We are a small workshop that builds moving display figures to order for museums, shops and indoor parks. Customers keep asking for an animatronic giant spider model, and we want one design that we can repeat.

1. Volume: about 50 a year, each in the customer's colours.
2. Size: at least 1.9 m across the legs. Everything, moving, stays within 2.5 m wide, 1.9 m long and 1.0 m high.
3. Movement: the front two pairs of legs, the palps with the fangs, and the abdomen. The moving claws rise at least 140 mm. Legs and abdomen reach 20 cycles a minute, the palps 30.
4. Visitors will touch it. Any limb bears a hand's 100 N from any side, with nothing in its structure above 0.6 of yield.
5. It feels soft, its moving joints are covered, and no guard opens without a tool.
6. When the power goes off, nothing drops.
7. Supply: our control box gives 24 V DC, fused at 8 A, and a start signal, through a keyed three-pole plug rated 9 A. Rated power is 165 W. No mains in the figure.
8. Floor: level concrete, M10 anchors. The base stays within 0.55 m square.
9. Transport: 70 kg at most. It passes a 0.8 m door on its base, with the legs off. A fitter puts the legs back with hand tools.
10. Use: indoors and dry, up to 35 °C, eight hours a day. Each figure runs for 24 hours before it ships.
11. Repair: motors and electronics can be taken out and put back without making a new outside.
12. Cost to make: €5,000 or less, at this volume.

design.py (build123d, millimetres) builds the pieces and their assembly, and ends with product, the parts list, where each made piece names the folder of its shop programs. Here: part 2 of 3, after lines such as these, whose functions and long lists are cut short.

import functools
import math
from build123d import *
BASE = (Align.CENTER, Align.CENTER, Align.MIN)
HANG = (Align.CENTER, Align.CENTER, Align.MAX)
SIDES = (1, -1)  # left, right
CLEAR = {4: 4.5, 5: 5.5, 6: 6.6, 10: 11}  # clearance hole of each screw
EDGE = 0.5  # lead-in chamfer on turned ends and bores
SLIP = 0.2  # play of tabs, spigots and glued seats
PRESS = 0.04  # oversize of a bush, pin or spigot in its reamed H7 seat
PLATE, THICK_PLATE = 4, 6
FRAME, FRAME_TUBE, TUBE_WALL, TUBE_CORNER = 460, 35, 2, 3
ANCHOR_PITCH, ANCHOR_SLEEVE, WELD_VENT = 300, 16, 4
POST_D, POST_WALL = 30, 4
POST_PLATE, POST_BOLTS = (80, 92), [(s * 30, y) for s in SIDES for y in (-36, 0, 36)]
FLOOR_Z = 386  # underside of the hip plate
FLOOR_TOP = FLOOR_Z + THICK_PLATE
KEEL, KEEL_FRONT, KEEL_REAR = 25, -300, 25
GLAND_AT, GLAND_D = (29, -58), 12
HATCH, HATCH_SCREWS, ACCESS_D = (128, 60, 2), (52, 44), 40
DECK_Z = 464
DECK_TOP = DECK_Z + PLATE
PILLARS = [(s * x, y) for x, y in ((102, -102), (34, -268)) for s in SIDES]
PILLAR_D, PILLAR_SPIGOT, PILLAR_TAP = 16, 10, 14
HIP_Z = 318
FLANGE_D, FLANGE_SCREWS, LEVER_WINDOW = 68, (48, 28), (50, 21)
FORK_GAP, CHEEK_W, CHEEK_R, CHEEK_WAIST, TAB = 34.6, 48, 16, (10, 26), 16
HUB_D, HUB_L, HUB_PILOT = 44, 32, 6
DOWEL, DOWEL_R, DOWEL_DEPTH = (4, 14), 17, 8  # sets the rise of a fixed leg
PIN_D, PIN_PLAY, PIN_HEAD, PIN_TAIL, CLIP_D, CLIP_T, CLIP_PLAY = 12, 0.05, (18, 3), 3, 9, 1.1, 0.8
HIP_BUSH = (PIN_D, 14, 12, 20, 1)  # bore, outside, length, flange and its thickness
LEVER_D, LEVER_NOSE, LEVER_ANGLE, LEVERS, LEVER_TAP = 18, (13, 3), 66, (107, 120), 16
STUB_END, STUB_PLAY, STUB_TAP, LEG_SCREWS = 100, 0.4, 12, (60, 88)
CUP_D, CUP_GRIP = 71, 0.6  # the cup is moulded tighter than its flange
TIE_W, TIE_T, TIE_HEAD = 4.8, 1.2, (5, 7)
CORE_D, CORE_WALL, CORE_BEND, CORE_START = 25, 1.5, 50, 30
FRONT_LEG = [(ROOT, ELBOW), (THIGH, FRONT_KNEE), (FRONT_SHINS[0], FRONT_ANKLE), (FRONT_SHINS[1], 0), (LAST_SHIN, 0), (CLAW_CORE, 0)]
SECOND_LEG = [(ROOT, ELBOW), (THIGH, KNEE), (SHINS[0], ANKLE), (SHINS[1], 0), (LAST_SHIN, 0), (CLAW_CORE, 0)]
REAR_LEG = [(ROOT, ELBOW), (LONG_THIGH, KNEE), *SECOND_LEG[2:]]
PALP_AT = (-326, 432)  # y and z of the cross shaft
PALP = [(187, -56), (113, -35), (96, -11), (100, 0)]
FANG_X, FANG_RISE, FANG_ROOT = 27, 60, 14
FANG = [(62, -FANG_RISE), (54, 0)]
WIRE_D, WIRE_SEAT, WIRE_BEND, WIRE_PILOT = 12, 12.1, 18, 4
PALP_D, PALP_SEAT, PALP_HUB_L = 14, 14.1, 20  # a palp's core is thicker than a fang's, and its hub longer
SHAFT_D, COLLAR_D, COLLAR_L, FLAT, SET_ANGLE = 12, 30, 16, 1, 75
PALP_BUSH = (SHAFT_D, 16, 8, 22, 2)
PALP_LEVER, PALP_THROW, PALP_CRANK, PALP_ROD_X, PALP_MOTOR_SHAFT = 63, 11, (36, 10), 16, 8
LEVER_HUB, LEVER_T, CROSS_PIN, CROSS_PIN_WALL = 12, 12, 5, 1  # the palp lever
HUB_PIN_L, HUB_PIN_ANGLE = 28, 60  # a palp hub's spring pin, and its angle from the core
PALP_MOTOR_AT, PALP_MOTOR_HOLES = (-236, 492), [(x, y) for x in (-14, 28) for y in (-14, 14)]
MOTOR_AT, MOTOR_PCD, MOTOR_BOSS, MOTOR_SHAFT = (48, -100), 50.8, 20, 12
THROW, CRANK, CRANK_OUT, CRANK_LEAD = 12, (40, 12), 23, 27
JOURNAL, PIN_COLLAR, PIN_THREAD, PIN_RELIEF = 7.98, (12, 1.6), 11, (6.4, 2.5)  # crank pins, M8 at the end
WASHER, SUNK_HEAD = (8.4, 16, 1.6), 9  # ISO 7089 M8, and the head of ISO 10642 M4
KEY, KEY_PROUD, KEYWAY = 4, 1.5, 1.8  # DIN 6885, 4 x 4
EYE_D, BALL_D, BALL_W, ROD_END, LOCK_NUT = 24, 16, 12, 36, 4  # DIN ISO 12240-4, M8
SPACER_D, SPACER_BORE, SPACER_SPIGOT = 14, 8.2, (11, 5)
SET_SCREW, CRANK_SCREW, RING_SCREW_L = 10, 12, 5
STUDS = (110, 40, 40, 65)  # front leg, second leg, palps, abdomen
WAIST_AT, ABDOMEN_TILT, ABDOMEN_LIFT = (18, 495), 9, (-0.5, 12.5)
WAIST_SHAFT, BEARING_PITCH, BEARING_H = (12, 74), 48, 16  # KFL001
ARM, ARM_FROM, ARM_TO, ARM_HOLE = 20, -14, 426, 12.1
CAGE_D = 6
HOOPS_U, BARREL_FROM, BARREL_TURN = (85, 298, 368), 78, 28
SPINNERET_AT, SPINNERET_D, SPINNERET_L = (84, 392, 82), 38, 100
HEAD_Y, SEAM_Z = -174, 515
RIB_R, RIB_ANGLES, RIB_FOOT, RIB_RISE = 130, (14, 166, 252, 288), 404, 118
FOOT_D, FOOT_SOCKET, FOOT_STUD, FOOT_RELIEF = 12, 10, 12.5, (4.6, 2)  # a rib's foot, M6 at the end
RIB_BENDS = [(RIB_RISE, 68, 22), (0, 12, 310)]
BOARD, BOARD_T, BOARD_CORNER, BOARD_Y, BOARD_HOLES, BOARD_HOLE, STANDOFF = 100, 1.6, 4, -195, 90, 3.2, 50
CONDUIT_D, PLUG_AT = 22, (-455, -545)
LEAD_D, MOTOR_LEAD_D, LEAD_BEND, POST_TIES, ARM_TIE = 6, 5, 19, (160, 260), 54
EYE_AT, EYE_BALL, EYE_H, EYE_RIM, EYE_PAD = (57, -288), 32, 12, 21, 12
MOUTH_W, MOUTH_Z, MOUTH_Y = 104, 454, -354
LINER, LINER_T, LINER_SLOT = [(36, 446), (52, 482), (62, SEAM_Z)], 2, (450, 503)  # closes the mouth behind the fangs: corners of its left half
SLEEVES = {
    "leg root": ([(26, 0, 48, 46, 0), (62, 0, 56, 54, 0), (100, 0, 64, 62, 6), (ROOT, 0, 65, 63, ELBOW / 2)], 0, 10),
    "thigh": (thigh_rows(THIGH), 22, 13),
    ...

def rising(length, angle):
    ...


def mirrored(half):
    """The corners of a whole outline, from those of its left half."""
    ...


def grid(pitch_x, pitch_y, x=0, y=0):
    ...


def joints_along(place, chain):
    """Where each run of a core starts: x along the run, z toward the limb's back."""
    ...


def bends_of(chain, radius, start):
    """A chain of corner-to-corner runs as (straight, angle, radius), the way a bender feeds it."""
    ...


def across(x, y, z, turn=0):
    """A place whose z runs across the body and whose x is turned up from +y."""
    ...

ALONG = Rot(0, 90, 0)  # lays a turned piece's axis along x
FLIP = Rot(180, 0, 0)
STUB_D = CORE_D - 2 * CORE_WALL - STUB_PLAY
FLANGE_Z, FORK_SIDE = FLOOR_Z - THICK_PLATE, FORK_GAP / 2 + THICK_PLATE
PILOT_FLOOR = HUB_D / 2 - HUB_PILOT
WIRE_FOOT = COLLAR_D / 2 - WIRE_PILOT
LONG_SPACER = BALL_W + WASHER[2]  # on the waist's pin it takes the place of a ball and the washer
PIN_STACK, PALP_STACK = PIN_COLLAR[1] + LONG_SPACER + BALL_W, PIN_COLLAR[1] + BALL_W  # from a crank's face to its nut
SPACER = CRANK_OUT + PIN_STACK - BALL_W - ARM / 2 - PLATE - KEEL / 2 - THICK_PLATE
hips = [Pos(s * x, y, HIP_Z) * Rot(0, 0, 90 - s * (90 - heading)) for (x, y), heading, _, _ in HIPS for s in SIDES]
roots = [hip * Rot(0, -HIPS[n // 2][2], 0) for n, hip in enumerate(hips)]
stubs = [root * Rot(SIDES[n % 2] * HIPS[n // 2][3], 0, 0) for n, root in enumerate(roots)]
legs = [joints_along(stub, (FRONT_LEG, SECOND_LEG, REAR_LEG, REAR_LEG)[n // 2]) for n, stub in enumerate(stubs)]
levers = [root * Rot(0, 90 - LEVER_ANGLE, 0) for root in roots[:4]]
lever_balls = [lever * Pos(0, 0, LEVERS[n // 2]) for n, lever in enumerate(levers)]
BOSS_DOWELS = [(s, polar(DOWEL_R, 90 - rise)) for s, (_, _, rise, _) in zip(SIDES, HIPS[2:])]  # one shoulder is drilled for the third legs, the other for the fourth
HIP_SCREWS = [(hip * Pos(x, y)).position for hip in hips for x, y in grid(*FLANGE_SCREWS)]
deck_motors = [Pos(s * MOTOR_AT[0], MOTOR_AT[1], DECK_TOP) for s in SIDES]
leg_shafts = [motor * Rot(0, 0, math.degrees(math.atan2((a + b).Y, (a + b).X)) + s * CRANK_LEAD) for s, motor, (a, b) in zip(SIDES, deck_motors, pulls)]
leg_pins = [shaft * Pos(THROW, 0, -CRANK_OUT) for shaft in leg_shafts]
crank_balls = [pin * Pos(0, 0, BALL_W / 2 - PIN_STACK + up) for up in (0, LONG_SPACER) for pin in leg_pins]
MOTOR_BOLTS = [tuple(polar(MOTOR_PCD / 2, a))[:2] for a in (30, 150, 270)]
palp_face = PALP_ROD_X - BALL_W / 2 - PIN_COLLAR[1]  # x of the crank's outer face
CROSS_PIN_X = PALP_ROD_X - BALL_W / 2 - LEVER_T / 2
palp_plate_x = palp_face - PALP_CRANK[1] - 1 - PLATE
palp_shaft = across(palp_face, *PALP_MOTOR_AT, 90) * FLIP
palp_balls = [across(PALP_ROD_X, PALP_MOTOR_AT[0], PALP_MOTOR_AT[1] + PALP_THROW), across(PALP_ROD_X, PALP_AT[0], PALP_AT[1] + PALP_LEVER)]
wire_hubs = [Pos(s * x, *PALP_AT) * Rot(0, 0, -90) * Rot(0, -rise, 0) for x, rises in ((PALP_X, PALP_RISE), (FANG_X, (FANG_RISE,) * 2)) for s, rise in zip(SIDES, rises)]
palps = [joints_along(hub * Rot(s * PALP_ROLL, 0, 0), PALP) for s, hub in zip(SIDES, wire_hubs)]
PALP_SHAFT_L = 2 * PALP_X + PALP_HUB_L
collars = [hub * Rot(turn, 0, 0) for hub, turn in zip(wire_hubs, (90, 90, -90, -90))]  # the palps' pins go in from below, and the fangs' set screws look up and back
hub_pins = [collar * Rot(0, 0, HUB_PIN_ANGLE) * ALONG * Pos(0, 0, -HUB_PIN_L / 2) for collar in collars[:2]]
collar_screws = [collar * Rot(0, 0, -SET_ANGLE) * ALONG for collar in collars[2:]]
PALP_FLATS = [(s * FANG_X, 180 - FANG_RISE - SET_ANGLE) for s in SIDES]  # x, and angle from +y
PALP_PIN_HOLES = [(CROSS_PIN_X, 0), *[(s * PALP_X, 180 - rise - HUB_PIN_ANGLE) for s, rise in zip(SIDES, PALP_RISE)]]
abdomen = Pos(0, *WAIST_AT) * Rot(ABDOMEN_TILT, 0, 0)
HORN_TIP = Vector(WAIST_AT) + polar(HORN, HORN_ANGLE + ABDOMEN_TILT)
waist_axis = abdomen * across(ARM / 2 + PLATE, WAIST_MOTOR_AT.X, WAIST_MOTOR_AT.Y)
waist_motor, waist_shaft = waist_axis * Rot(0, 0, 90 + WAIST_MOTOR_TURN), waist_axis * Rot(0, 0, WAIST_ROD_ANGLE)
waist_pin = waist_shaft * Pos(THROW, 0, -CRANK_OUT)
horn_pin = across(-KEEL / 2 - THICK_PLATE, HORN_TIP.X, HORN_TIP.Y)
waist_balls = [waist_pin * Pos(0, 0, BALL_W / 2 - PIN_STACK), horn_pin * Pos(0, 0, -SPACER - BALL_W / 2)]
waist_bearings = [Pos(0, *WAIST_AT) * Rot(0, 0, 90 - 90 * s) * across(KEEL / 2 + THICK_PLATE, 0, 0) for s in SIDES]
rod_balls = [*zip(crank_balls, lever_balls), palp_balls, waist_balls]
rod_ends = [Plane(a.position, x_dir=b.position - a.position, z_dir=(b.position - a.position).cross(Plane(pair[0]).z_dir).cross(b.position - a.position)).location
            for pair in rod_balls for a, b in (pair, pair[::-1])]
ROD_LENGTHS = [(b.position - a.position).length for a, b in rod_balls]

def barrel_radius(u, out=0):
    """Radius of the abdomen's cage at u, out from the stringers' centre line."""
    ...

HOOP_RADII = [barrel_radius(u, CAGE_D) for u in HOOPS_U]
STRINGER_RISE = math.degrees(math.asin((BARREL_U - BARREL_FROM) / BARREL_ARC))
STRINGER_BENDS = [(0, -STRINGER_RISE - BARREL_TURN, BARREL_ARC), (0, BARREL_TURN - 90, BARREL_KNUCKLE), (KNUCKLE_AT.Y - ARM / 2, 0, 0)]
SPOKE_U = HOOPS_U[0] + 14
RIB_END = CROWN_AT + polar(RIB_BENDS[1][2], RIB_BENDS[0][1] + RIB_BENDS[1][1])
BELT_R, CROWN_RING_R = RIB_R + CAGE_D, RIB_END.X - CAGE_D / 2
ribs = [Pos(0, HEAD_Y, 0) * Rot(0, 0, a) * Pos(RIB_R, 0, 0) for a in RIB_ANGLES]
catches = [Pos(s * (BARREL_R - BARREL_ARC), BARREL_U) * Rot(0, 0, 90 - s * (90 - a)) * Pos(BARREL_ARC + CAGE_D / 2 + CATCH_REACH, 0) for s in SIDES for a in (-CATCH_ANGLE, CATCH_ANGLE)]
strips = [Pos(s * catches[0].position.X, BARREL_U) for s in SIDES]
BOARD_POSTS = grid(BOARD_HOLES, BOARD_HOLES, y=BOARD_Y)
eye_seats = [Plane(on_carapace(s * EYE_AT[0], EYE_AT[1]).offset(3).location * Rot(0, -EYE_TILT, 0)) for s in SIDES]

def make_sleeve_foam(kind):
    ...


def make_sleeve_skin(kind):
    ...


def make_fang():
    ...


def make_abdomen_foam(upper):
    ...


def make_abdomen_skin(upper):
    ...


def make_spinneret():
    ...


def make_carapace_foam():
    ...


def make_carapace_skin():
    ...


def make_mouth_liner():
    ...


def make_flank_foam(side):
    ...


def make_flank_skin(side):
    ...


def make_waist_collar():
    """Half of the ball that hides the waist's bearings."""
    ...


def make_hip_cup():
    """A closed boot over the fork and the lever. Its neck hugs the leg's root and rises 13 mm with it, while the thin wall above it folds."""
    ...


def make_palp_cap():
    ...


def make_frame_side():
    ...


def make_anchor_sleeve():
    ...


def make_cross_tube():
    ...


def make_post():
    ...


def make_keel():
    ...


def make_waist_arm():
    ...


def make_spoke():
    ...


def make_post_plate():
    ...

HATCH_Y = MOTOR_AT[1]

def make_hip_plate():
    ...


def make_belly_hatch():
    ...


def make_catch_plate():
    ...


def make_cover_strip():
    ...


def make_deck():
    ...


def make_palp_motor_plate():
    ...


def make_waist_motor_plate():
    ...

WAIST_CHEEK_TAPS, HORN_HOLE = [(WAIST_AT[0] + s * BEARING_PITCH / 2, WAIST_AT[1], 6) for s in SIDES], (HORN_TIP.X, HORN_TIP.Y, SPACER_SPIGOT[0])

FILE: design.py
def make_waist_cheek():
    """A gooseneck from the keel to the waist's bearing, which ends in the horn that the abdomen's rod stands on."""
    (y, z), foot, tip = WAIST_AT, FLOOR_TOP + 5, HORN_TIP
    with BuildPart() as cheek:
        with BuildSketch() as outline:
            Polygon((-67, foot), (10, foot), (10, foot + 16), (-30, foot + 32), (-30, z - 24), (y + 30, z - 24), (tip.X + 11, tip.Y - 15),
                    (tip.X + 16, tip.Y + 10), (y + 32, z + 13), (-35, z + 13), (-67, z - 20), align=None)
            fillet(outline.vertices(), 8)
            with Locations((y, z + 15)):  # the shaft drops in from above
                SlotCenterToCenter(30, WAIST_SHAFT[0] + 2, rotation=90, mode=Mode.SUBTRACT)
        extrude(amount=THICK_PLATE)
        for a, b, d in (*WAIST_CHEEK_TAPS, HORN_HOLE):
            with Locations((a, b)):
                Hole(d / 2)
    return cheek.part


def make_palp_bracket():
    (y, z), foot = PALP_AT, FLOOR_TOP + 5
    with BuildPart() as bracket:
        with BuildSketch() as outline:
            Polygon((y - 14, z - 9), (KEEL_FRONT - 6, foot), (KEEL_FRONT + 44, foot), (KEEL_FRONT + 44, foot + 16), (y + 8, z + 15), (y - 14, z + 15), align=None)
            fillet(outline.vertices(), 7)
        extrude(amount=PLATE)
        with Locations(PALP_AT):
            Hole(PALP_BUSH[1] / 2)
    return bracket.part


FLANGE_TAPS = [(x, y, 6) for x, y in grid(*FLANGE_SCREWS)]


def make_hip_flange():
    with BuildPart() as flange:
        with BuildSketch():
            Circle(FLANGE_D / 2)
            SlotOverall(*LEVER_WINDOW, mode=Mode.SUBTRACT)
            with GridLocations(0, FORK_GAP + THICK_PLATE, 1, 2):
                Rectangle(TAB + SLIP, THICK_PLATE + SLIP, mode=Mode.SUBTRACT)
        extrude(amount=THICK_PLATE)
        for x, y, d in FLANGE_TAPS:
            with Locations((x, y)):
                Hole(d / 2)
    return flange.part


def make_hip_cheek():
    """Its outer edge is drawn in where the leg's root rises."""
    top = FLANGE_Z - HIP_Z
    with BuildPart() as cheek:
        with BuildSketch() as outline:
            Polygon((-CHEEK_R, -CHEEK_R), (CHEEK_R + 2, -CHEEK_R), CHEEK_WAIST, (CHEEK_W / 2, top), (-CHEEK_W / 2, top), align=None)
            fillet(outline.vertices().filter_by(lambda corner: corner.Y < top - 1), CHEEK_R - 2)
            with Locations((0, top)):
                Rectangle(TAB, THICK_PLATE - 2, align=(Align.CENTER, Align.MIN))
        extrude(amount=THICK_PLATE)
        Hole(PIN_D / 2)
    return cheek.part


def make_fixed_cheek():
    with BuildPart() as cheek:
        add(make_hip_cheek())
        with Locations((0, DOWEL_R)):
            Hole(DOWEL[0] / 2)
    return cheek.part


def palp_lever_blank():
    with BuildPart() as blank:
        with BuildSketch() as outline:
            Polygon(*mirrored([(LEVER_HUB, -LEVER_HUB), (LEVER_HUB, LEVER_HUB), (9, PALP_LEVER + 9)]), align=None)
            fillet(outline.vertices().group_by(Axis.Y)[0] + outline.vertices().group_by(Axis.Y)[-1], 7)
        extrude(amount=LEVER_T)
    return blank.part


def make_palp_lever():
    """A spring pin clocks it on the shaft. A hand on a palp asks 41 N m of the pin, which shears at 105."""
    with BuildPart() as lever:
        add(palp_lever_blank())
        Hole(SHAFT_D / 2)
        with Locations((0, PALP_LEVER)):
            Hole(8 / 2)
        with Locations(Pos(0, 0, LEVER_T / 2) * ALONG):
            Hole(CROSS_PIN / 2)
    return lever.part


# ---------------------------------------------------------------- turned pieces
def turned(steps, bore=0):
    """A piece of (diameter, to z) steps after a first z, its ends and the mouths of its bore chamfered."""
    with BuildPart() as piece:
        z = steps[0]
        for d, end in steps[1:]:
            with Locations((0, 0, z)):
                Cylinder(d / 2, end - z, align=BASE)
            z = end
        if bore:
            Hole(bore / 2)
        rims = piece.edges().filter_by(GeomType.CIRCLE).group_by(Axis.Z)
        chamfer(rims[0] + rims[-1], EDGE)
    return piece.part


HIP_HUB, HUB_SEATS = [-HUB_L / 2, (HUB_D, HUB_L / 2)], [(0, STUB_D + 0.1), (LEVER_ANGLE, LEVER_D + 0.1)]
HIP_BOSS = [-FORK_SIDE, (PIN_D - PIN_PLAY, -FORK_GAP / 2), (HUB_D, FORK_GAP / 2), (PIN_D - PIN_PLAY, FORK_SIDE)]
CLIP_Z, CLIP_GROOVE, CENTRE_HOLE = FORK_SIDE + CLIP_PLAY, CLIP_T + 0.05, 3
HIP_PIN = [-FORK_SIDE - PIN_HEAD[1], (PIN_HEAD[0], -FORK_SIDE), (PIN_D - PIN_PLAY, CLIP_Z + CLIP_T + PIN_TAIL)]
LEG_STUB = [PILOT_FLOOR, (STUB_D, STUB_END)]
PILLAR = [1 - THICK_PLATE, (PILLAR_SPIGOT, 0), (PILLAR_D, DECK_Z - FLOOR_TOP)]
FOOT = [-FOOT_STUD, (6, 0), (FOOT_D, RIB_FOOT - FLOOR_TOP + FOOT_SOCKET)]
HORN_SPACER = [-SPACER_SPIGOT[1], (SPACER_SPIGOT[0] + PRESS, 0), (SPACER_D, SPACER)]


def crank_pin_steps(crank, stack):
    return [EDGE - crank[1], (8 + PRESS, 0), PIN_COLLAR, (JOURNAL, stack + PIN_THREAD)]


def thread_relief(size, top):
    d, width = size
    with BuildPart() as relief:
        with BuildSketch(Plane.XY.offset(top)):
            Circle(d)
            Circle(d / 2, mode=Mode.SUBTRACT)
        extrude(amount=-width)
    return relief.part


def hip_lever_steps(length):
    top = length - BALL_W / 2
    return [PILOT_FLOOR, (LEVER_D, top - LEVER_NOSE[1]), (LEVER_NOSE[0], top)]


def make_hip_hub():
    with BuildPart() as hub:
        add(turned(HIP_HUB, HIP_BUSH[1]))
        for angle, d in HUB_SEATS:
            with Locations(Rot(0, 0, angle) * Pos(PILOT_FLOOR, 0, 0) * ALONG):
                Cylinder(d / 2, HUB_D, align=BASE, mode=Mode.SUBTRACT)
    return hub.part


def make_hip_boss():
    with BuildPart() as boss:
        add(turned(HIP_BOSS))
        with Locations(Pos(PILOT_FLOOR, 0, 0) * ALONG):
            Cylinder(HUB_SEATS[0][1] / 2, HUB_D, align=BASE, mode=Mode.SUBTRACT)
        with Locations(*[Pos(at.X, at.Y, s * FORK_GAP / 2) * Rot(90 - 90 * s, 0, 0) for s, at in BOSS_DOWELS]):
            Hole(DOWEL[0] / 2, DOWEL_DEPTH + DOWEL[0] / 2)
    return boss.part


def make_hip_pin():
    with BuildPart() as pin:
        add(turned(HIP_PIN))
        with BuildSketch(Plane.XY.offset(CLIP_Z)):  # groove for DIN 6799 9
            Circle(PIN_D)
            Circle(CLIP_D / 2, mode=Mode.SUBTRACT)
        extrude(amount=CLIP_GROOVE, mode=Mode.SUBTRACT)
        with Locations((0, 0, HIP_PIN[-1][1])):  # for the lathe's centre
            Cone(0, CENTRE_HOLE / 2, CENTRE_HOLE / 2, align=HANG, mode=Mode.SUBTRACT)
    return pin.part


def make_hip_lever(length):
    with BuildPart() as lever:
        add(turned(hip_lever_steps(length)))
        with Locations((0, 0, length - BALL_W / 2)):
            Hole(8 / 2, LEVER_TAP)
    return lever.part


def make_leg_stub():
    """The leg's tube slides over it, and two screws from below clamp the tube's wall to it.

    It is welded in as a plain round. Its holes set the leg's roll, and are drilled afterwards, in a jig that holds the hub by its bore or the fork by its flange.
    """
    with BuildPart() as stub:
        add(turned(LEG_STUB))
        with Locations(*[Pos(STUB_D / 2, 0, z) * ALONG for z in LEG_SCREWS]):
            Hole(6 / 2, STUB_TAP)
    return stub.part


def make_pillar():
    with BuildPart() as pillar:
        add(turned(PILLAR))
        with Locations((0, 0, DECK_Z - FLOOR_TOP)):
            Hole(6 / 2, PILLAR_TAP)
    return pillar.part


def make_crank(size=CRANK, bore=MOTOR_SHAFT, throw=THROW, keyed=True):
    with BuildPart() as crank:
        add(turned([0, size], bore))
        with Locations((throw, 0)):
            Hole(8 / 2)
        with Locations(Pos(0, 0, size[1] / 2) * Rot(-90, 0, 0)):
            Cylinder(5 / 2, size[0], align=BASE, mode=Mode.SUBTRACT)
        if keyed:
            Box(KEY, bore / 2 + KEYWAY, size[1], align=(Align.CENTER, Align.MIN, Align.MIN), mode=Mode.SUBTRACT)
    return crank.part


def make_palp_crank():
    return make_crank(PALP_CRANK, PALP_MOTOR_SHAFT, PALP_THROW, keyed=False)


def make_crank_pin(crank=CRANK, stack=PIN_STACK):
    """Pressed into the crank up to its collar; the nut clamps the rods' balls on the plain journal."""
    with BuildPart() as pin:
        add(turned(crank_pin_steps(crank, stack)))
        add(thread_relief(PIN_RELIEF, stack - EDGE), mode=Mode.SUBTRACT)
        with Locations((0, 0, stack + PIN_THREAD)):  # for the lathe's centre
            Cone(0, CENTRE_HOLE / 2, CENTRE_HOLE / 2, align=HANG, mode=Mode.SUBTRACT)
    return pin.part


def make_spacer():
    return turned(HORN_SPACER, SPACER_BORE)


def make_long_spacer():
    return turned([0, (SPACER_D, LONG_SPACER)], SPACER_BORE)


def make_rib_foot():
    """The rib is welded in its socket; its shoulder on the hip plate sets the carapace's height."""
    with BuildPart() as foot:
        add(turned(FOOT))
        add(thread_relief(FOOT_RELIEF, 0), mode=Mode.SUBTRACT)
        with Locations((0, 0, FOOT[-1][1])):
            Hole((CAGE_D + 0.1) / 2, FOOT_SOCKET)
    return foot.part


def wire_hub_blank(length=COLLAR_L, seat=WIRE_SEAT):
    """A core is welded in with the hub on a mandrel and the core's tip against a stop, which sets its roll."""
    with BuildPart() as hub:
        add(turned([-length / 2, (COLLAR_D, length / 2)], SHAFT_D))
        with Locations(Pos(WIRE_FOOT, 0, 0) * ALONG):
            Cylinder(seat / 2, COLLAR_D, align=BASE, mode=Mode.SUBTRACT)
    return hub.part


def make_wire_hub():
    """Carries a fang, with a set screw on a flat of the shaft."""
    with BuildPart() as hub:
        add(wire_hub_blank())
        with Locations(Rot(0, 0, -SET_ANGLE) * ALONG):
            Cylinder(8 / 2, COLLAR_D, align=BASE, mode=Mode.SUBTRACT)
    return hub.part


def make_palp_hub():
    """Pinned like the lever. A hand press that bears on the hub's far side squeezes the pin in; for service it is pushed on, into the dent behind the palp."""
    with BuildPart() as hub:
        add(wire_hub_blank(PALP_HUB_L, PALP_SEAT))
        with Locations(Rot(0, 0, HUB_PIN_ANGLE) * ALONG):
            Hole(CROSS_PIN / 2)
    return hub.part


PALP_SHAFT, FLAT_W = [-PALP_SHAFT_L / 2, (SHAFT_D - PIN_PLAY, PALP_SHAFT_L / 2)], 10
WAIST_SPINDLE = [-WAIST_SHAFT[1] / 2, (WAIST_SHAFT[0] - 0.02, WAIST_SHAFT[1] / 2)]


def make_palp_shaft():
    with BuildPart() as shaft:
        add(turned(PALP_SHAFT))
        for z, angle in PALP_FLATS:  # a flat under each set screw
            with Locations(Rot(0, 0, angle) * Pos(SHAFT_D / 2 - FLAT, 0, z)):
                Box(SHAFT_D, SHAFT_D, FLAT_W, align=(Align.MIN, Align.CENTER, Align.CENTER), mode=Mode.SUBTRACT)
        with Locations(*[Rot(0, 0, angle) * Pos(0, 0, z) * ALONG for z, angle in PALP_PIN_HOLES]):
            Hole(CROSS_PIN / 2)
    return shaft.part


def make_waist_shaft():
    return turned(WAIST_SPINDLE)


# ---------------------------------------------------------------- bent tube and rod
def bent(d, steps, start=0, wall=0):
    """Rod or tube that runs along +x from start and bends toward +z."""
    with BuildPart() as rod:
        with BuildLine():
            at, heading = Vector(start, 0, 0), 0
            for feed, turn, radius in steps:
                if feed:
                    Line(at, at := at + rising(feed, heading))
                if turn:
                    centre = at + rising(radius, heading + math.copysign(90, turn))
                    middle, end = (centre + rising(radius, heading + share * turn - math.copysign(90, turn)) for share in (0.5, 1))
                    ThreePointArc(at, middle, end)
                    at, heading = end, heading + turn
        with BuildSketch(Plane.YZ.offset(start)):
            Circle(d / 2)
            if wall:
                Circle(d / 2 - wall, mode=Mode.SUBTRACT)
        sweep()
    return rod.part


def make_leg_core(chain):
    with BuildPart() as core:
        add(bent(CORE_D, bends_of(chain, CORE_BEND, CORE_START), CORE_START, CORE_WALL))
        with Locations(*[(x, 0, 0) for x in LEG_SCREWS]):
            Cylinder(CLEAR[6] / 2, CORE_D, align=HANG, mode=Mode.SUBTRACT)
    return core.part


def make_wire_core(chain, d=WIRE_D):
    return bent(d, bends_of(chain, WIRE_BEND, WIRE_FOOT), WIRE_FOOT)


def make_stringer():
    return bent(CAGE_D, STRINGER_BENDS)


def make_rib():
    return bent(CAGE_D, RIB_BENDS)


def make_hoop(radius):
    with BuildPart() as hoop:
        Torus(radius, CAGE_D / 2)
    return hoop.part


def make_board():
    with BuildPart() as board:
        with BuildSketch():
            RectangleRounded(BOARD, BOARD, BOARD_CORNER)
            with Locations(grid(BOARD_HOLES, BOARD_HOLES)):
                Circle(BOARD_HOLE / 2, mode=Mode.SUBTRACT)
        extrude(amount=BOARD_T)
    return board.part


CAN_AT = (32, 31)  # the wiper motor's can, beside and above its mounting face
WIPER_SOCKET, PALP_SOCKET = Pos(0, -22, 49), Pos(-15, 28, -13) * Rot(-90, 0, -90)  # where their leads plug in
PLUG_IN, PLUG_OUT = 7, 6


def plug_body(play=0):
    """Four poles; one cut corner keys it."""
    with BuildPart() as body:
        with BuildSketch(Plane.XY.offset(-PLUG_IN)) as outline:
            Rectangle(16 + play, 7 + play)
            chamfer(outline.vertices().sort_by_distance((8, 4))[0], 2)
        extrude(amount=PLUG_IN + PLUG_OUT)
    return body.part


def make_motor_plug():
    with BuildPart() as plug:
        add(plug_body())
        with BuildSketch(Plane.YZ):  # the latch, which hooks under the socket's lug
            Polygon((-3.5, 6), (-6.8, 6), (-6.8, -3), (-5.9, -3), (-5.1, -2), (-5.1, -1.6), (-5.9, -1.6), (-5.9, 4.8), (-3.5, 4.8), align=None)
        extrude(amount=2, both=True)
    return plug.part


def motor_socket():
    with BuildPart() as socket:
        Box(20, 10, 10, align=HANG)
        with BuildSketch(Plane.YZ):
            Polygon((-5, 0), (-5.7, -1), (-5.7, -1.5), (-5, -1.5), align=None)
        extrude(amount=2, both=True)
        add(plug_body(0.1), mode=Mode.SUBTRACT)
    return socket.part


def make_wiper_motor(hand=1):
    """Worm gearmotor of the wiper kind: three M6 on a 50.8 circle; the shaft leaves toward -z."""
    x, z = hand * CAN_AT[0], CAN_AT[1]
    with BuildPart() as motor:
        with Locations((0, 0, 6)):
            Cylinder(39, 32, align=BASE)
        with Locations((0, 0, 38)):
            Cone(34, 26, 7, align=BASE)
        with Locations(MOTOR_BOLTS):
            Cylinder(6, 6, align=BASE)
        with Locations((0, 0, 6)):
            Cylinder(MOTOR_BOSS / 2, 16, align=HANG)
        with BuildSketch(Plane.XZ.offset(-16)):  # worm
            with Locations((x, z - 4)):
                Circle(13)
        extrude(amount=52)
        with BuildSketch(Plane.XZ.offset(36)):
            with Locations((x, z)):
                Circle(30)
        extrude(amount=98)
        fillet(motor.edges().filter_by(GeomType.CIRCLE).sort_by(Axis.Y)[0], 10)
        add(WIPER_SOCKET * motor_socket())
        add(WIPER_SOCKET * plug_body(0.1), mode=Mode.SUBTRACT)
        with Locations((0, 0, 20)):
            Hole(MOTOR_SHAFT / 2, 30)
        with Locations([(a, b, 12) for a, b in MOTOR_BOLTS]):
            Cylinder(6 / 2, 12, align=HANG, mode=Mode.SUBTRACT)
    return motor.part


def make_wiper_shaft():
    with BuildPart() as shaft:
        with Locations((0, 0, 1 - CRANK_OUT)):
            Cylinder((MOTOR_SHAFT - 0.03) / 2, CRANK_OUT + 19, align=BASE)
            Box(KEY - 0.03, MOTOR_SHAFT / 2 + KEY_PROUD, CRANK[1] - 2, align=(Align.CENTER, Align.MIN, Align.MIN))
    return shaft.part


def make_palp_motor_shaft():
    out = palp_face - palp_plate_x - 1
    with BuildPart() as shaft:
        with Locations((0, 0, -out)):
            Cylinder((PALP_MOTOR_SHAFT - 0.03) / 2, out + 15, align=BASE)
            with Locations((0, PALP_MOTOR_SHAFT / 2 - FLAT)):
                Box(PALP_MOTOR_SHAFT, 2 * FLAT, PALP_CRANK[1], align=(Align.CENTER, Align.MIN, Align.MIN), mode=Mode.SUBTRACT)
    return shaft.part


def make_palp_motor():
    """Worm gearmotor of size 5840: four M4 on 42 x 28; the shaft leaves toward +z."""
    with BuildPart() as motor:
        with BuildSketch():
            with Locations((9, 0)):
                RectangleRounded(58, 40, 4)
        extrude(amount=-26)
        with BuildSketch(Plane.YZ.offset(38)):
            with Locations((4, -13)):
                Circle(15)
        extrude(amount=56)
        add(PALP_SOCKET * motor_socket())
        Cylinder(6, 3, align=BASE)
        with Locations((0, 0, 3)):
            Hole(PALP_MOTOR_SHAFT / 2, 18)
        with Locations(PALP_MOTOR_HOLES):
            Hole(4 / 2, 9)
    return motor.part


def make_rod_end():
    with BuildPart() as eye:
        Cylinder(EYE_D / 2, 9)
        with BuildSketch(Plane.YZ.offset(10)):
            Circle(4.4)
        with BuildSketch(Plane.YZ.offset(18)):
            Circle(6.25)
        loft()
        with BuildSketch(Plane.YZ.offset(18)):
            Circle(6.25)
        extrude(amount=ROD_END - 18)
        with BuildSketch(Plane.YZ.offset(ROD_END - 6)):
            RegularPolygon(13 / 2, 6, major_radius=False)
        extrude(amount=6)
        Sphere(BALL_D / 2 + 0.03, mode=Mode.SUBTRACT)
        with Locations(Plane.YZ.offset(ROD_END)):
            Hole(8 / 2, 17)
    return eye.part


def make_rod_ball():
    with BuildPart() as ball:
        Sphere(BALL_D / 2)
        Box(BALL_D, BALL_D, BALL_W, mode=Mode.INTERSECT)
        Hole(8.02 / 2)
    return ball.part


def make_bush(size):
    """Flanged bush; z = 0 is the face under its flange."""
    bore, outside, length, flange, thick = size
    with BuildPart() as bush:
        Cylinder(flange / 2, thick, align=BASE)
        Cylinder((outside + PRESS) / 2, length - thick, align=HANG)
        Hole(bore / 2)
    return bush.part


def make_flange_bearing():
    with BuildPart() as housing:
        with BuildSketch():
            SlotCenterToCenter(BEARING_PITCH, 15)
            Circle(19)
        extrude(amount=6)
        Cylinder(17, 12, align=BASE)
        Hole(18.1 / 2)
        with GridLocations(BEARING_PITCH, 0, 2, 1):
            Hole(7 / 2)
    return housing.part


RING_SCREW = Pos(0, 0, BEARING_H - 1.5) * Rot(-90, 0, 0)


def make_bearing_ring():
    with BuildPart() as ring:
        with Locations((0, 0, 1)):
            Cylinder(18 / 2, BEARING_H, align=BASE)
        Hole(WAIST_SHAFT[0] / 2)
        with Locations(RING_SCREW):
            Cylinder(4 / 2, 10, align=BASE, mode=Mode.SUBTRACT)
    return ring.part


def make_eye():
    with BuildPart() as eye:
        with BuildSketch(Plane.XZ):
            with BuildLine():
                Polyline((0, EYE_H), (0, 0), (EYE_BALL / 2, 0))
                TangentArc((0, EYE_H), (EYE_BALL / 2, 0), tangent=(1, 0))
            make_face()
        revolve(axis=Axis.Z)
    return eye.part


CAP_HEADS = {3: (5.5, 2.5), 4: (7, 3), 5: (8.5, 4), 6: (10, 5), 8: (13, 6)}  # ISO 4762: head, key


def make_screw(d, length):
    head, key = CAP_HEADS[d]
    with BuildPart() as screw:
        Cylinder(head / 2, d, align=BASE)
        Cylinder(d / 2, length, align=HANG)
        with BuildSketch(Plane.XY.offset(d)):
            RegularPolygon(key / 2, 6, major_radius=False)
        extrude(amount=-d / 2, mode=Mode.SUBTRACT)
    return screw.part


def make_sunk_screw(d, length):
    with BuildPart() as screw:
        Cone(d / 2, SUNK_HEAD / 2, (SUNK_HEAD - d) / 2, align=HANG)
        Cylinder(d / 2, length, align=HANG)
        with BuildSketch():
            RegularPolygon(2.5 / 2, 6, major_radius=False)
        extrude(amount=-1.5, mode=Mode.SUBTRACT)
    return screw.part


def make_dowel(d, length):
    return turned([0, (d, length)])


def make_cross_pin(length):
    with BuildPart() as pin:  # as it sits in its hole; free, it is 0.4 larger
        add(turned([0, (CROSS_PIN + PRESS, length)]))
        Hole(CROSS_PIN / 2 - CROSS_PIN_WALL)
        Box(CROSS_PIN, CROSS_PIN_WALL, length, align=(Align.MIN, Align.CENTER, Align.MIN), mode=Mode.SUBTRACT)
    return pin.part


def make_washer():
    bore, outside, thick = WASHER
    with BuildPart() as washer:
        Cylinder(outside / 2, thick, align=BASE)
        Hole(bore / 2)
    return washer.part


def make_stud(d, length, key=0):
    """Threaded rod, or with a key a set screw."""
    with BuildPart() as stud:
        Cylinder(d / 2, length, align=HANG)
        if key:
            with BuildSketch():
                RegularPolygon(key / 2, 6, major_radius=False)
            extrude(amount=-3, mode=Mode.SUBTRACT)
    return stud.part


def make_nut(d, flats, height):
    with BuildPart() as nut:
        with BuildSketch():
            RegularPolygon(flats / 2, 6, major_radius=False)
            Circle(d / 2, mode=Mode.SUBTRACT)
        extrude(amount=height)
    return nut.part


def make_nylon_nut():
    with BuildPart() as nut:
        add(make_nut(8, 13, 6.8))
        Cylinder(6, 9.2, align=BASE)
        Hole(8 / 2)
    return nut.part


def make_dome_nut():
    with BuildPart() as nut:
        add(make_nut(6, 10, 4.8))
        Cylinder(9.5 / 2, 12, align=BASE)
        fillet(nut.edges().sort_by(Axis.Z)[-1], 4.5)
        Cylinder(6 / 2, 7.2, align=BASE, mode=Mode.SUBTRACT)
    return nut.part


def make_clip():
    with BuildPart() as clip:
        Cylinder(18.5 / 2, CLIP_T, align=BASE)
        Hole(CLIP_D / 2)
        Box(12, 7.6, 4, align=(Align.MIN, Align.CENTER, Align.CENTER), mode=Mode.SUBTRACT)
    return clip.part


def make_standoff():
    with BuildPart() as standoff:
        with BuildSketch():
            RegularPolygon(5.5 / 2, 6, major_radius=False)
        extrude(amount=STANDOFF)
        Cylinder(3 / 2, PLATE, align=HANG)
        with Locations((0, 0, STANDOFF)):
            Hole(3 / 2, 8)
    return standoff.part


def make_gland():
    with BuildPart() as gland:
        with BuildSketch():
            RegularPolygon(15 / 2, 6, major_radius=False)
        extrude(amount=3.5)
        with Locations((0, 0, -8)):
            Cylinder(GLAND_D / 2, 14, align=BASE)
        with Locations((0, 0, 5.5)):
            Cylinder(16.7 / 2, 16.5, align=BASE)
        fillet(gland.edges().sort_by(Axis.Z)[-1], 3)
        Hole(6.8 / 2)
    return gland.part


def make_tie(inside, head_x):
    """A cable tie, drawn up round that outline, with its head on the x axis."""
    with BuildPart() as tie:
        with BuildSketch():
            add(inside)
            offset(amount=TIE_T)
            with Locations((head_x, 0)):
                Rectangle(*TIE_HEAD)
            add(inside, mode=Mode.SUBTRACT)
        extrude(amount=TIE_W)
    return tie.part


def make_lead_tie(section, lead):
    """The same round a tube of that section and the lead that lies on its +x side."""
    half = section.bounding_box().max.X
    with BuildSketch() as bundle:
        add(section)
        with Locations((half + lead / 2 + SLIP, 0)):
            Circle(lead / 2 + SLIP)
        make_hull()
    return make_tie(bundle.sketch, -half - TIE_HEAD[0] / 2)


def make_supply_plug():
    with BuildPart() as plug:
        Box(14, 24, 8, align=BASE)
        with Locations((0, -3, 8)):
            Box(4, 12, 2, align=BASE)
        with Locations(Plane.XZ.offset(12) * Pos(0, 4)):
            with GridLocations(4.2, 0, 3, 1):
                Hole(1.5, 9)
    return plug.part


if __name__ == "__main__":
    foam = {kind: make_sleeve_foam(kind) for kind in SLEEVES if kind != "fang"}
    skin = {kind: make_sleeve_skin(kind) for kind in foam}
    frame_side, pillar, waist_cheek, palp_bracket = make_frame_side(), make_pillar(), make_waist_cheek(), make_palp_bracket()
    flange, cheek, hub, boss, pin, stub, cup = make_hip_flange(), make_hip_cheek(), make_hip_hub(), make_hip_boss(), make_hip_pin(), make_leg_stub(), make_hip_cup()
    fixed_cheek, lever, long_lever = make_fixed_cheek(), *map(make_hip_lever, LEVERS)
    front_core, second_core, rear_core = map(make_leg_core, (FRONT_LEG, SECOND_LEG, REAR_LEG))
    palp_core, fang_core, wire_hub, fang, cap = make_wire_core(PALP, PALP_D), make_wire_core(FANG), make_wire_hub(), make_fang(), make_palp_cap()
    palp_hub, hub_pin = make_palp_hub(), make_cross_pin(HUB_PIN_L)
    left_motor, motor_shaft, crank, crank_pin = make_wiper_motor(), make_wiper_shaft(), make_crank(), make_crank_pin()
    rod_end, rod_ball, hip_bush, palp_bush, clip = make_rod_end(), make_rod_ball(), make_bush(HIP_BUSH), make_bush(PALP_BUSH), make_clip()
    stringer, spoke, rib, collar, spinneret, eye = make_stringer(), make_spoke(), make_rib(), make_waist_collar(), make_spinneret(), make_eye()
    bearing, bearing_ring, standoff = make_flange_bearing(), make_bearing_ring(), make_standoff()
    anchor_sleeve, catch_plate, cover_strip, rib_foot = make_anchor_sleeve(), make_catch_plate(), make_cover_strip(), make_rib_foot()
    cup_tie, post_tie = make_tie(Circle(CUP_D / 2), (CUP_D + TIE_HEAD[0]) / 2 - TIE_T), make_lead_tie(Circle(POST_D / 2), LEAD_D)
    screw = functools.cache(make_screw)
    studs = [make_stud(8, length) for length in STUDS]
    set_screw, crank_screw, ring_screw = make_stud(8, SET_SCREW, 4), make_stud(5, CRANK_SCREW, 2.5), make_stud(4, RING_SCREW_L, 2)
    lock_nut, rib_nut, nylon_nut = make_nut(8, 13, LOCK_NUT), make_dome_nut(), make_nylon_nut()
    washer, dowel, sunk_screw = make_washer(), make_dowel(*DOWEL), make_sunk_screw(4, 10)

    UPRIGHT = Rot(90, 0, 0)  # stands a plate in a limb's plane
    cheek_places = [hip * UPRIGHT * Pos(0, 0, z) for hip in hips for z in (FORK_GAP / 2, -FORK_SIDE)]
    stud_places = [end * Pos((length + STUDS[k]) / 2, 0, 0) * ALONG for end, length, k in zip(rod_ends[::2], ROD_LENGTHS, (0, 0, 1, 1, 2, 3))]
    cranks = [shaft * Pos(0, 0, -CRANK_OUT) for shaft in (*leg_shafts, waist_shaft)]
    crank_pins = [*(place * FLIP for place in (*leg_pins, waist_pin)), palp_balls[0] * Pos(0, 0, BALL_W / 2 - PALP_STACK)]
    palp_motor_at = across(palp_plate_x, *PALP_MOTOR_AT)
    motor_plug, plugs = make_motor_plug(), [*(place * WIPER_SOCKET for place in (*deck_motors, waist_motor)), palp_motor_at * PALP_SOCKET]
    head, cage = Pos(0, 0, SEAM_Z), abdomen * Rot(0, 0, 90)
    belly = abdomen * Rot(0, 180, 0)
    frame_sides = [Rot(0, 0, a) * Pos(0, (FRAME - FRAME_TUBE) / 2, FRAME_TUBE / 2) for a in (0, 90, 180, 270)]
    caps = [place * Rot(-90 * s, 0, 0) for s, place in zip(SIDES, wire_hubs)]

    assembly = Compound(children=[
        *[place * frame_side for place in frame_sides],  # Frame side
        *[place * Pos(ANCHOR_PITCH / 2, 0, -FRAME_TUBE / 2) * anchor_sleeve for place in frame_sides],  # Anchor sleeve
        Pos(0, 0, FRAME_TUBE / 2) * make_cross_tube(),  # Cross tube-1
        Pos(0, 0, FRAME_TUBE) * make_post(),  # Post-1
        Pos(0, 0, FLANGE_Z) * make_post_plate(),  # Post plate-1
        *[Pos(x, y, FLANGE_Z) * FLIP * screw(6, 12) for x, y in POST_BOLTS],  # Post screw
        *[Pos(0, 0, z - TIE_W / 2) * post_tie for z in POST_TIES],  # Post tie
        Pos(0, 0, FLOOR_Z) * make_hip_plate(),  # Hip plate-1
        Pos(0, 0, FLOOR_TOP + KEEL / 2) * Rot(0, 0, 90) * make_keel(),  # Keel-1
        *[across(x, 0, 0) * waist_cheek for x in (KEEL / 2, -KEEL / 2 - THICK_PLATE)],  # Waist cheek
        *[across(x, 0, 0) * palp_bracket for x in (KEEL / 2, -KEEL / 2 - PLATE)],  # Palp bracket
        *[Pos(x, y, FLOOR_TOP) * pillar for x, y in PILLARS],  # Pillar
        Pos(*GLAND_AT, FLOOR_Z) * FLIP * make_gland(),  # Gland-1
        Pos(0, HATCH_Y, FLOOR_Z - HATCH[2]) * make_belly_hatch(),  # Belly hatch-1
        *[Pos(x, y, FLOOR_Z - HATCH[2]) * FLIP * screw(4, 8) for x, y in grid(*HATCH_SCREWS, y=HATCH_Y)],  # Hatch screw

        *[hip * Pos(0, 0, FLANGE_Z - HIP_Z) * flange for hip in hips],  # Hip flange
        *[place * cheek for place in cheek_places[:8]],  # Hip cheek
        *[place * fixed_cheek for place in cheek_places[8:]],  # Fixed cheek
        *[Pos(p.X, p.Y, FLOOR_TOP) * screw(6, 12) for p in HIP_SCREWS],  # Hip screw

        *[root * UPRIGHT * hub for root in roots[:4]],  # Hip hub
        *[root * UPRIGHT * boss for root in roots[4:]],  # Hip boss
        *[hip * Pos(0, 0, DOWEL_R) * Rot(90 * SIDES[n // 2], 0, 0) * Pos(0, 0, FORK_GAP / 2 - DOWEL_DEPTH) * dowel for n, hip in enumerate(hips[4:])],  # Boss dowel
        *[root * Rot(90 * s, 0, 0) * Pos(0, 0, HUB_L / 2) * hip_bush for root in roots[:4] for s in SIDES],  # Hip bush
        *[hip * UPRIGHT * pin for hip in hips[:4]],  # Hip pin
        *[hip * UPRIGHT * Pos(0, 0, CLIP_Z) * Rot(0, 0, 90) * clip for hip in hips[:4]],  # Hip clip
        *[place * lever for place in levers[:2]],  # Hip lever
        *[place * long_lever for place in levers[2:]],  # Long hip lever
        *[place * ALONG * stub for place in stubs],  # Leg stub
        *[place * Pos(x, 0, -CORE_D / 2) * FLIP * screw(6, 12) for place in stubs for x in LEG_SCREWS],  # Leg screw
        *[hip * cup for hip in hips],  # Hip cup
        *[hip * Pos(0, 0, FLOOR_Z - HIP_Z - SLIP - TIE_W) * cup_tie for hip in hips],  # Cup tie

        *[leg[0] * front_core for leg in legs[:2]],  # Front leg core
        *[leg[0] * second_core for leg in legs[2:4]],  # Second leg core
        *[leg[0] * rear_core for leg in legs[4:]],  # Rear leg core
        *[leg[0] * foam["leg root"] for leg in legs],  # Leg root foam
        *[leg[0] * skin["leg root"] for leg in legs],  # Leg root skin
        *[leg[1] * foam["thigh"] for leg in legs[:4]],  # Thigh foam
        *[leg[1] * skin["thigh"] for leg in legs[:4]],  # Thigh skin
        *[leg[1] * foam["long thigh"] for leg in legs[4:]],  # Long thigh foam
        *[leg[1] * skin["long thigh"] for leg in legs[4:]],  # Long thigh skin
        *[leg[2] * foam["front upper shin"] for leg in legs[:2]],  # Front upper shin foam
        *[leg[2] * skin["front upper shin"] for leg in legs[:2]],  # Front upper shin skin
        *[leg[2] * foam["upper shin"] for leg in legs[2:]],  # Upper shin foam
        *[leg[2] * skin["upper shin"] for leg in legs[2:]],  # Upper shin skin
        *[leg[3] * foam["front middle shin"] for leg in legs[:2]],  # Front middle shin foam
        *[leg[3] * skin["front middle shin"] for leg in legs[:2]],  # Front middle shin skin
        *[leg[3] * foam["middle shin"] for leg in legs[2:]],  # Middle shin foam
        *[leg[3] * skin["middle shin"] for leg in legs[2:]],  # Middle shin skin
        *[leg[4] * foam["lower shin"] for leg in legs],  # Lower shin foam
        *[leg[4] * skin["lower shin"] for leg in legs],  # Lower shin skin
        *[leg[5] * foam["claw"] for leg in legs],  # Claw foam
        *[leg[5] * skin["claw"] for leg in legs],  # Claw skin

        Pos(0, 0, DECK_Z) * make_deck(),  # Deck-1
        *[Pos(x, y, DECK_TOP) * screw(6, 12) for x, y in PILLARS],  # Deck screw
        *[place * left_motor for place in (deck_motors[0], waist_motor)],  # Wiper motor
        deck_motors[1] * make_wiper_motor(-1),  # Right wiper motor-1
        *[place * motor_shaft for place in (leg_shafts[0], waist_shaft)],  # Wiper shaft
        leg_shafts[1] * motor_shaft,  # Right wiper shaft-1
        *[place * Pos(x, y, -PLATE) * FLIP * screw(6, 12) for place in (*deck_motors, waist_motor) for x, y in MOTOR_BOLTS],  # Motor screw
        *[place * crank for place in cranks],  # Crank
        *[place * Pos(0, MOTOR_SHAFT / 2 + KEY_PROUD + CRANK_SCREW, CRANK[1] / 2) * Rot(-90, 0, 0) * crank_screw for place in cranks],  # Crank set screw
        *[place * crank_pin for place in crank_pins[:3]],  # Crank pin
        crank_pins[3] * make_crank_pin(PALP_CRANK, PALP_STACK),  # Palp pin-1
        *[place * Pos(0, 0, BALL_W / 2) * washer for place in crank_balls[:2]],  # Pin washer
        *[place * Pos(0, 0, stack) * nylon_nut for place, stack in zip(crank_pins, (*[PIN_STACK] * 3, PALP_STACK))],  # Pin nut
        horn_pin * FLIP * make_spacer(),  # Spacer-1
        waist_balls[0] * Pos(0, 0, BALL_W / 2) * make_long_spacer(),  # Long spacer-1
        waist_balls[1] * Pos(0, 0, -BALL_W / 2) * FLIP * screw(8, 35),  # Waist rod screw-1
        horn_pin * Pos(0, 0, THICK_PLATE) * washer,  # Pin washer-3
        horn_pin * Pos(0, 0, THICK_PLATE + WASHER[2]) * nylon_nut,  # Horn nut-1
        *[place * Pos(0, 0, BALL_W / 2) * screw(8, 25) for place in (*lever_balls, palp_balls[1])],  # Rod screw
        *[place * rod_end for place in rod_ends],  # Rod end
        *[place * rod_ball for pair in rod_balls for place in pair],  # Rod ball
        *[place * Pos(ROD_END, 0, 0) * ALONG * lock_nut for place in rod_ends],  # Lock nut
        *[place * studs[0] for place in stud_places[:2]],  # Front leg stud
        *[place * studs[1] for place in stud_places[2:4]],  # Second leg stud
        stud_places[4] * studs[2],  # Palp stud-1
        stud_places[5] * studs[3],  # Waist stud-1

        palp_motor_at * make_palp_motor_plate(),  # Palp motor plate-1
        palp_motor_at * make_palp_motor(),  # Palp motor-1
        palp_shaft * Pos(0, 0, palp_face - palp_plate_x) * make_palp_motor_shaft(),  # Palp motor shaft-1
        *[palp_motor_at * Pos(x, y, PLATE) * sunk_screw for x, y in PALP_MOTOR_HOLES],  # Palp motor screw
        palp_shaft * make_palp_crank(),  # Palp crank-1
        across(0, *PALP_AT) * make_palp_shaft(),  # Palp shaft-1
        *[Pos(s * (KEEL / 2 + PLATE), *PALP_AT) * Rot(0, 90 * s, 0) * palp_bush for s in SIDES],  # Palp bush
        across(CROSS_PIN_X - LEVER_T / 2, *PALP_AT) * make_palp_lever(),  # Palp lever-1
        Pos(CROSS_PIN_X, PALP_AT[0] + LEVER_HUB, PALP_AT[1]) * UPRIGHT * make_cross_pin(2 * LEVER_HUB),  # Cross pin-1
        *[place * palp_hub for place in collars[:2]],  # Palp hub
        *[place * hub_pin for place in hub_pins],  # Hub pin
        *[place * wire_hub for place in collars[2:]],  # Wire hub
        *[place * Pos(0, 0, SHAFT_D / 2 - FLAT + SET_SCREW) * set_screw for place in collar_screws],  # Set screw
        palp_shaft * Pos(0, PALP_MOTOR_SHAFT / 2 - FLAT + CRANK_SCREW, PALP_CRANK[1] / 2) * Rot(-90, 0, 0) * crank_screw,  # Crank set screw-4
        *[palp[0] * palp_core for palp in palps],  # Palp core
        *[place * cap for place in caps],  # Palp cap
        *[palp[0] * foam["palp thigh"] for palp in palps],  # Palp thigh foam
        *[palp[0] * skin["palp thigh"] for palp in palps],  # Palp thigh skin
        *[palp[1] * foam["palp upper shin"] for palp in palps],  # Palp upper shin foam
        *[palp[1] * skin["palp upper shin"] for palp in palps],  # Palp upper shin skin
        *[palp[2] * foam["palp lower shin"] for palp in palps],  # Palp lower shin foam
        *[palp[2] * skin["palp lower shin"] for palp in palps],  # Palp lower shin skin
        *[palp[3] * foam["palp tip"] for palp in palps],  # Palp tip foam
        *[palp[3] * skin["palp tip"] for palp in palps],  # Palp tip skin
        *[place * fang_core for place in wire_hubs[2:]],  # Fang core
        *[joints_along(place, FANG)[1] * Pos(FANG_ROOT, 0, 0) * fang for place in wire_hubs[2:]],  # Fang

        *[place * bearing for place in waist_bearings],  # Waist bearing
        *[place * bearing_ring for place in waist_bearings],  # Waist bearing ring
        *[place * RING_SCREW * Pos(0, 0, WAIST_SPINDLE[1][0] / 2 + RING_SCREW_L) * ring_screw for place in waist_bearings],  # Ring set screw
        *[place * Pos(s * BEARING_PITCH / 2, 0, 6) * screw(6, 12) for place in waist_bearings for s in SIDES],  # Bearing screw
        across(0, *WAIST_AT) * make_waist_shaft(),  # Waist shaft-1
        cage * make_waist_arm(),  # Waist arm-1
        waist_axis * Pos(0, 0, -PLATE) * make_waist_motor_plate(),  # Waist motor plate-1
        *[cage * Rot(a, 0, 0) * Pos(BARREL_FROM, 0, barrel_radius(BARREL_FROM)) * Rot(0, -STRINGER_RISE, 0) * stringer for a in (0, 90, 180, 270)],  # Stringer
        *[cage * Rot(90 * s, 0, 0) * Pos(SPOKE_U, -s * CAGE_D, ARM / 2) * spoke for s in SIDES],  # Spoke
        cage * Pos(HOOPS_U[0], 0, 0) * ALONG * make_hoop(HOOP_RADII[0]),  # Front hoop-1
        cage * Pos(HOOPS_U[1], 0, 0) * ALONG * make_hoop(HOOP_RADII[1]),  # Middle hoop-1
        cage * Pos(HOOPS_U[2], 0, 0) * ALONG * make_hoop(HOOP_RADII[2]),  # Rear hoop-1
        abdomen * make_abdomen_foam(True),  # Upper abdomen foam-1
        abdomen * make_abdomen_skin(True),  # Upper abdomen skin-1
        belly * make_abdomen_foam(False),  # Lower abdomen foam-1
        belly * make_abdomen_skin(False),  # Lower abdomen skin-1
        *[abdomen * place * Pos(0, 0, -PLATE) * catch_plate for place in catches],  # Catch plate
        *[abdomen * place * cover_strip for place in strips],  # Cover strip
        *[abdomen * place * Pos(0, 0, -PLATE) * FLIP * screw(4, 8) for place in catches],  # Cover screw
        abdomen * Pos(0, ARM_TIE + TIE_W / 2, 0) * Rot(90, 0, 90) * make_lead_tie(RectangleRounded(ARM, ARM, TUBE_CORNER), MOTOR_LEAD_D),  # Arm tie-1
        *[abdomen * Pos(s * SPINNERET_AT[0], *SPINNERET_AT[1:]) * Rot(-90, 0, 0) * spinneret for s in SIDES],  # Spinneret
        *[Pos(0, *WAIST_AT) * Rot(0, 0, 90 - 90 * s) * across(0, 0, 0) * collar for s in SIDES],  # Waist collar

        *[place * motor_plug for place in plugs],  # Motor plug
        *[Pos(x, y, DECK_TOP) * standoff for x, y in BOARD_POSTS],  # Standoff
        Pos(0, BOARD_Y, DECK_TOP + STANDOFF) * make_board(),  # Board-1
        *[Pos(x, y, DECK_TOP + STANDOFF + BOARD_T) * screw(3, 6) for x, y in BOARD_POSTS],  # Board screw
        *[place * Pos(0, 0, RIB_FOOT) * Rot(0, -90, 0) * rib for place in ribs],  # Rib
        *[place * Pos(0, 0, FLOOR_TOP) * rib_foot for place in ribs],  # Rib foot
        *[place * Pos(0, 0, FLOOR_Z) * FLIP * rib_nut for place in ribs],  # Rib nut
        Pos(0, HEAD_Y, SEAM_Z + CAGE_D / 2) * make_hoop(BELT_R),  # Belt hoop-1
        Pos(0, HEAD_Y, RIB_END.Y) * make_hoop(CROWN_RING_R),  # Crown ring-1
        Plane.XZ.offset(-MOUTH_Y - LINER_T).location * make_mouth_liner(),  # Mouth liner-1
        Pos(0, 0, 0) * make_flank_foam(1),  # Left flank foam-1
        Pos(0, 0, 0) * make_flank_skin(1),  # Left flank skin-1
        Pos(0, 0, 0) * make_flank_foam(-1),  # Right flank foam-1
        Pos(0, 0, 0) * make_flank_skin(-1),  # Right flank skin-1
        head * make_carapace_foam(),  # Carapace foam-1
        head * make_carapace_skin(),  # Carapace skin-1
        *[head * seat.location * eye for seat in eye_seats],  # Eye
        Pos(*PLUG_AT, 0) * make_supply_plug(),  # Supply plug-1
    ])

    # ------------------------------------------------------------ the product
    def named(piece, *numbers):
        return [f"{piece}-{n}" for n in numbers]

    def span(piece, first, last):
        return named(piece, *range(first, last + 1))

    def point(place):
        return [round(v, 3) for v in (place.position if isinstance(place, Location) else place)]

    def way(place, x=0, y=0, z=0):
        """A direction of that place, in the product's frame."""
        return [round(v, 5) for v in (place * Pos(x, y, z)).position - place.position]

    def made(piece, material, finish):
        return {piece: {"folder": piece.lower().replace(" ", "_"), "material": material, "finish": finish}}

    def tapped(d, start, end):
        return {"male": False, "d": d, "pitch": {3: 0.5, 4: 0.7, 6: 1, 8: 1.25}[d], "from": list(start), "to": list(end)}

    STEEL, PAINT, ZINC = "structural steel S355", "black paint", "zinc steel"
    PURPLE, YELLOW, DARK, BLACK, ORANGE = "#45355c plastic", "#a87a0e plastic", "#2b2420 plastic", "#29292c plastic", "#a8641f plastic"
    painted = ["Frame side", "Anchor sleeve", "Cross tube", "Post", "Post plate", "Hip plate", "Belly hatch", "Keel", "Waist cheek", "Palp bracket", "Pillar",
               "Hip flange", "Hip cheek", "Fixed cheek", "Hip hub", "Hip boss", "Hip lever", "Long hip lever", "Leg stub", "Front leg core", "Second leg core", "Rear leg core",
               "Deck", "Palp motor plate", "Palp hub", "Wire hub", "Palp core", "Fang core", "Waist shaft", "Waist arm", "Waist motor plate", "Stringer", "Spoke",
               "Front hoop", "Middle hoop", "Rear hoop", "Rib", "Rib foot", "Belt hoop", "Crown ring", "Catch plate", "Cover strip"]
    skinned = {"Leg root": PURPLE, "Thigh": PURPLE, "Long thigh": PURPLE, "Front upper shin": YELLOW, "Upper shin": YELLOW, "Front middle shin": YELLOW, "Middle shin": YELLOW,
               "Lower shin": YELLOW, "Claw": DARK, "Palp thigh": YELLOW, "Palp upper shin": YELLOW, "Palp lower shin": YELLOW, "Palp tip": PURPLE,
               "Upper abdomen": BLACK, "Lower abdomen": BLACK, "Left flank": DARK, "Right flank": DARK, "Carapace": ORANGE}
    pieces = {}
    for piece in painted:
        pieces |= made(piece, STEEL, PAINT)
    for piece, colour in skinned.items():
        pieces |= made(f"{piece} foam", "foam", "dark grey plastic") | made(f"{piece} skin", "silicone", colour)
    for piece, colour in {"Hip cup": "#352b40 plastic", "Palp cap": DARK, "Mouth liner": DARK, "Waist collar": BLACK, "Spinneret": BLACK, "Fang": "#d2781e plastic"}.items():
        pieces |= made(piece, "rubber NR", colour)
    for piece, material in {"Palp lever": STEEL, **dict.fromkeys(("Hip pin", "Crank", "Palp crank", "Spacer", "Long spacer"), "steel C45"),
                            **dict.fromkeys(("Palp shaft", "Crank pin", "Palp pin"), "alloy steel 42CrMo4")}.items():
        pieces |= made(piece, material, ZINC)
    pieces |= made("Board", "FR4", "green")
    # Every screw, set screw and plain nut goes in with medium thread-locker. The M8 screws and nuts that clamp the rods' balls are drawn up to 12 N m;
    # all screws are 8.8. A rod's length is set in half turns of one end.
    standard = {**dict.fromkeys(("Post screw", "Hip screw", "Leg screw", "Deck screw", "Motor screw", "Bearing screw"), "ISO4762 M6x12"), "Hip clip": "DIN6799 9",
                "Waist rod screw": "ISO4762 M8x35", "Rod screw": "ISO4762 M8x25", "Horn nut": "ISO7040 M8", "Pin nut": "ISO7040 M8", "Pin washer": "ISO7089 M8", "Lock nut": "ISO4035 M8",
                "Crank set screw": "ISO4026 M5x12", "Set screw": "ISO4026 M8x10", "Ring set screw": "ISO4026 M4x5", "Boss dowel": "ISO2338 4x14",
                "Palp motor screw": "ISO10642 M4x10", "Hatch screw": "ISO4762 M4x8", "Cover screw": "ISO4762 M4x8", "Board screw": "ISO4762 M3x6", "Rib nut": "DIN1587 M6", "Gland": "GLAND M12",
                **{f"{rod} stud": f"ROD M8x{length}" for rod, length in zip(("Front leg", "Second leg", "Palp", "Waist"), STUDS)}}
    pieces |= {piece: {"bought": name} for piece, name in standard.items()}
    for prefix, hand in (("W", "left"), ("Right w", "right")):
        unit = f"worm gear motor 24 V 50 W, 100:1, 8 N m at 20 rpm, 22 N m stalled, 12 mm shaft of quenched and tempered 42CrMo4 with key, with park switch and thermal cut-out, {hand} hand"
        pieces[f"{prefix}iper motor"] = {"bought": unit, "finish": "dark grey paint", "material": "aluminium A380", "grams": 1250, "threads": [tapped(6, (x, y, 0), (x, y, 12)) for x, y in MOTOR_BOLTS]}
        pieces[f"{prefix}iper shaft"] = {"bought": unit, "finish": "steel", "material": "alloy steel 42CrMo4", "grams": 42}
    small_motor, eye_rod, bearing_unit = "worm gear motor 5840, 24 V 15 W, 100:1, 2 N m at 30 rpm, 6 N m stalled, 8 mm shaft of quenched and tempered 42CrMo4", "rod end SI8 (DIN ISO 12240-4, M8 female)", "flange bearing KFL001 12 mm, sealed, with set screws"
    pieces |= {
        "Palp motor": {"bought": small_motor, "finish": ZINC, "material": "zinc", "grams": 350, "threads": [tapped(4, (x, y, 0), (x, y, -9)) for x, y in PALP_MOTOR_HOLES]},
        "Palp motor shaft": {"bought": small_motor, "finish": "steel", "material": "alloy steel 42CrMo4", "grams": 14},
        "Rod end": {"bought": eye_rod, "finish": ZINC, "material": "steel C45", "grams": 33, "threads": [tapped(8, (ROD_END, 0, 0), (ROD_END - 17, 0, 0))]},
        "Rod ball": {"bought": eye_rod, "finish": "chrome", "material": "bearing steel 100Cr6", "grams": 11},
        "Waist bearing": {"bought": bearing_unit, "finish": ZINC, "material": "zinc", "grams": 60},
        "Waist bearing ring": {"bought": bearing_unit, "finish": "steel", "material": "bearing steel 100Cr6", "grams": 18,
                               "threads": [tapped(4, *(point(RING_SCREW * Pos(0, 0, r)) for r in (9, WAIST_SHAFT[0] / 2)))]},
        "Hip bush": {"bought": "flanged bush 12 x 14 x 12, bronze-backed PTFE composite, 80 MPa moving, 250 MPa static", "finish": "bronze", "material": "phosphor bronze", "grams": 5},
        "Palp bush": {"bought": "flanged bush 12 x 16 x 8, oiled sintered bronze", "finish": "bronze", "material": "sintered bronze", "grams": 7},
        "Cross pin": {"bought": "slotted spring pin 5 x 24 (ISO 8752), 17.5 kN in double shear", "finish": "blackened steel", "material": "spring steel", "grams": 2.2},
        "Hub pin": {"bought": "slotted spring pin 5 x 28 (ISO 8752), 17.5 kN in double shear", "finish": "blackened steel", "material": "spring steel", "grams": 2.5},
        "Standoff": {"bought": "hexagon spacer M3 x 50 + 4, male and female", "finish": "brass", "material": "brass C360", "grams": 11,
                     "threads": [tapped(3, (0, 0, STANDOFF), (0, 0, STANDOFF - 8)), {**tapped(3, (0, 0, 0), (0, 0, -PLATE)), "male": True}]},
        **{f"{what} tie": {"bought": f"cable tie 4.8 x {length}", "finish": "black plastic", "material": "PA6", "grams": grams} for what, length, grams in (("Cup", 300, 1.5), ("Post", 200, 1), ("Arm", 200, 1))},
        "Eye": {"bought": "acrylic cabochon 32 mm, purple", "finish": "#5a2fb0 plastic", "material": "acrylic", "grams": 7},
        "Motor plug": {"bought": "keyed plug with latch, 4 poles, 3.96 mm pitch, 10 A", "finish": "white plastic", "material": "PA6", "grams": 2},
        "Supply plug": {"bought": "keyed plug, 3 poles, 4.2 mm pitch, 9 A", "finish": "white plastic", "material": "PA6", "grams": 4},
    }

    def leg_core(n):
        return f"Front leg core-{n}" if n < 3 else f"Second leg core-{n - 2}" if n < 5 else f"Rear leg core-{n - 4}"

    def leg_sleeves(n):
        """The sleeves of leg n from root to claw, each as (name, number)."""
        shins = [("Front upper shin", n), ("Front middle shin", n)] if n < 3 else [("Upper shin", n - 2), ("Middle shin", n - 2)]
        return [("Leg root", n), ("Thigh", n) if n < 5 else ("Long thigh", n - 4), *shins, ("Lower shin", n), ("Claw", n)]

    def palp_sleeves(n):
        return [(name, n) for name in ("Palp thigh", "Palp upper shin", "Palp lower shin", "Palp tip")]

    def layers(*sleeves):
        return [f"{name} {layer}-{n}" for name, n in sleeves for layer in ("foam", "skin")]

    def hip_cheeks(n):
        return named("Hip cheek", 2 * n - 1, 2 * n) if n < 5 else named("Fixed cheek", 2 * n - 9, 2 * n - 8)

    def hip_lever(n):
        return f"Hip lever-{n}" if n < 3 else f"Long hip lever-{n - 2}"

    LEG_NAMES = ["left front leg", "right front leg", "left second leg", "right second leg"]
    ROD_NAMES = [*(f"{leg} rod" for leg in LEG_NAMES), "palp rod", "waist rod"]
    rod_studs = ["Front leg stud-1", "Front leg stud-2", "Second leg stud-1", "Second leg stud-2", "Palp stud-1", "Waist stud-1"]
    hoops, shells = ["Front hoop-1", "Middle hoop-1", "Rear hoop-1"], [(name, 1) for name in ("Upper abdomen", "Lower abdomen", "Left flank", "Right flank", "Carapace")]
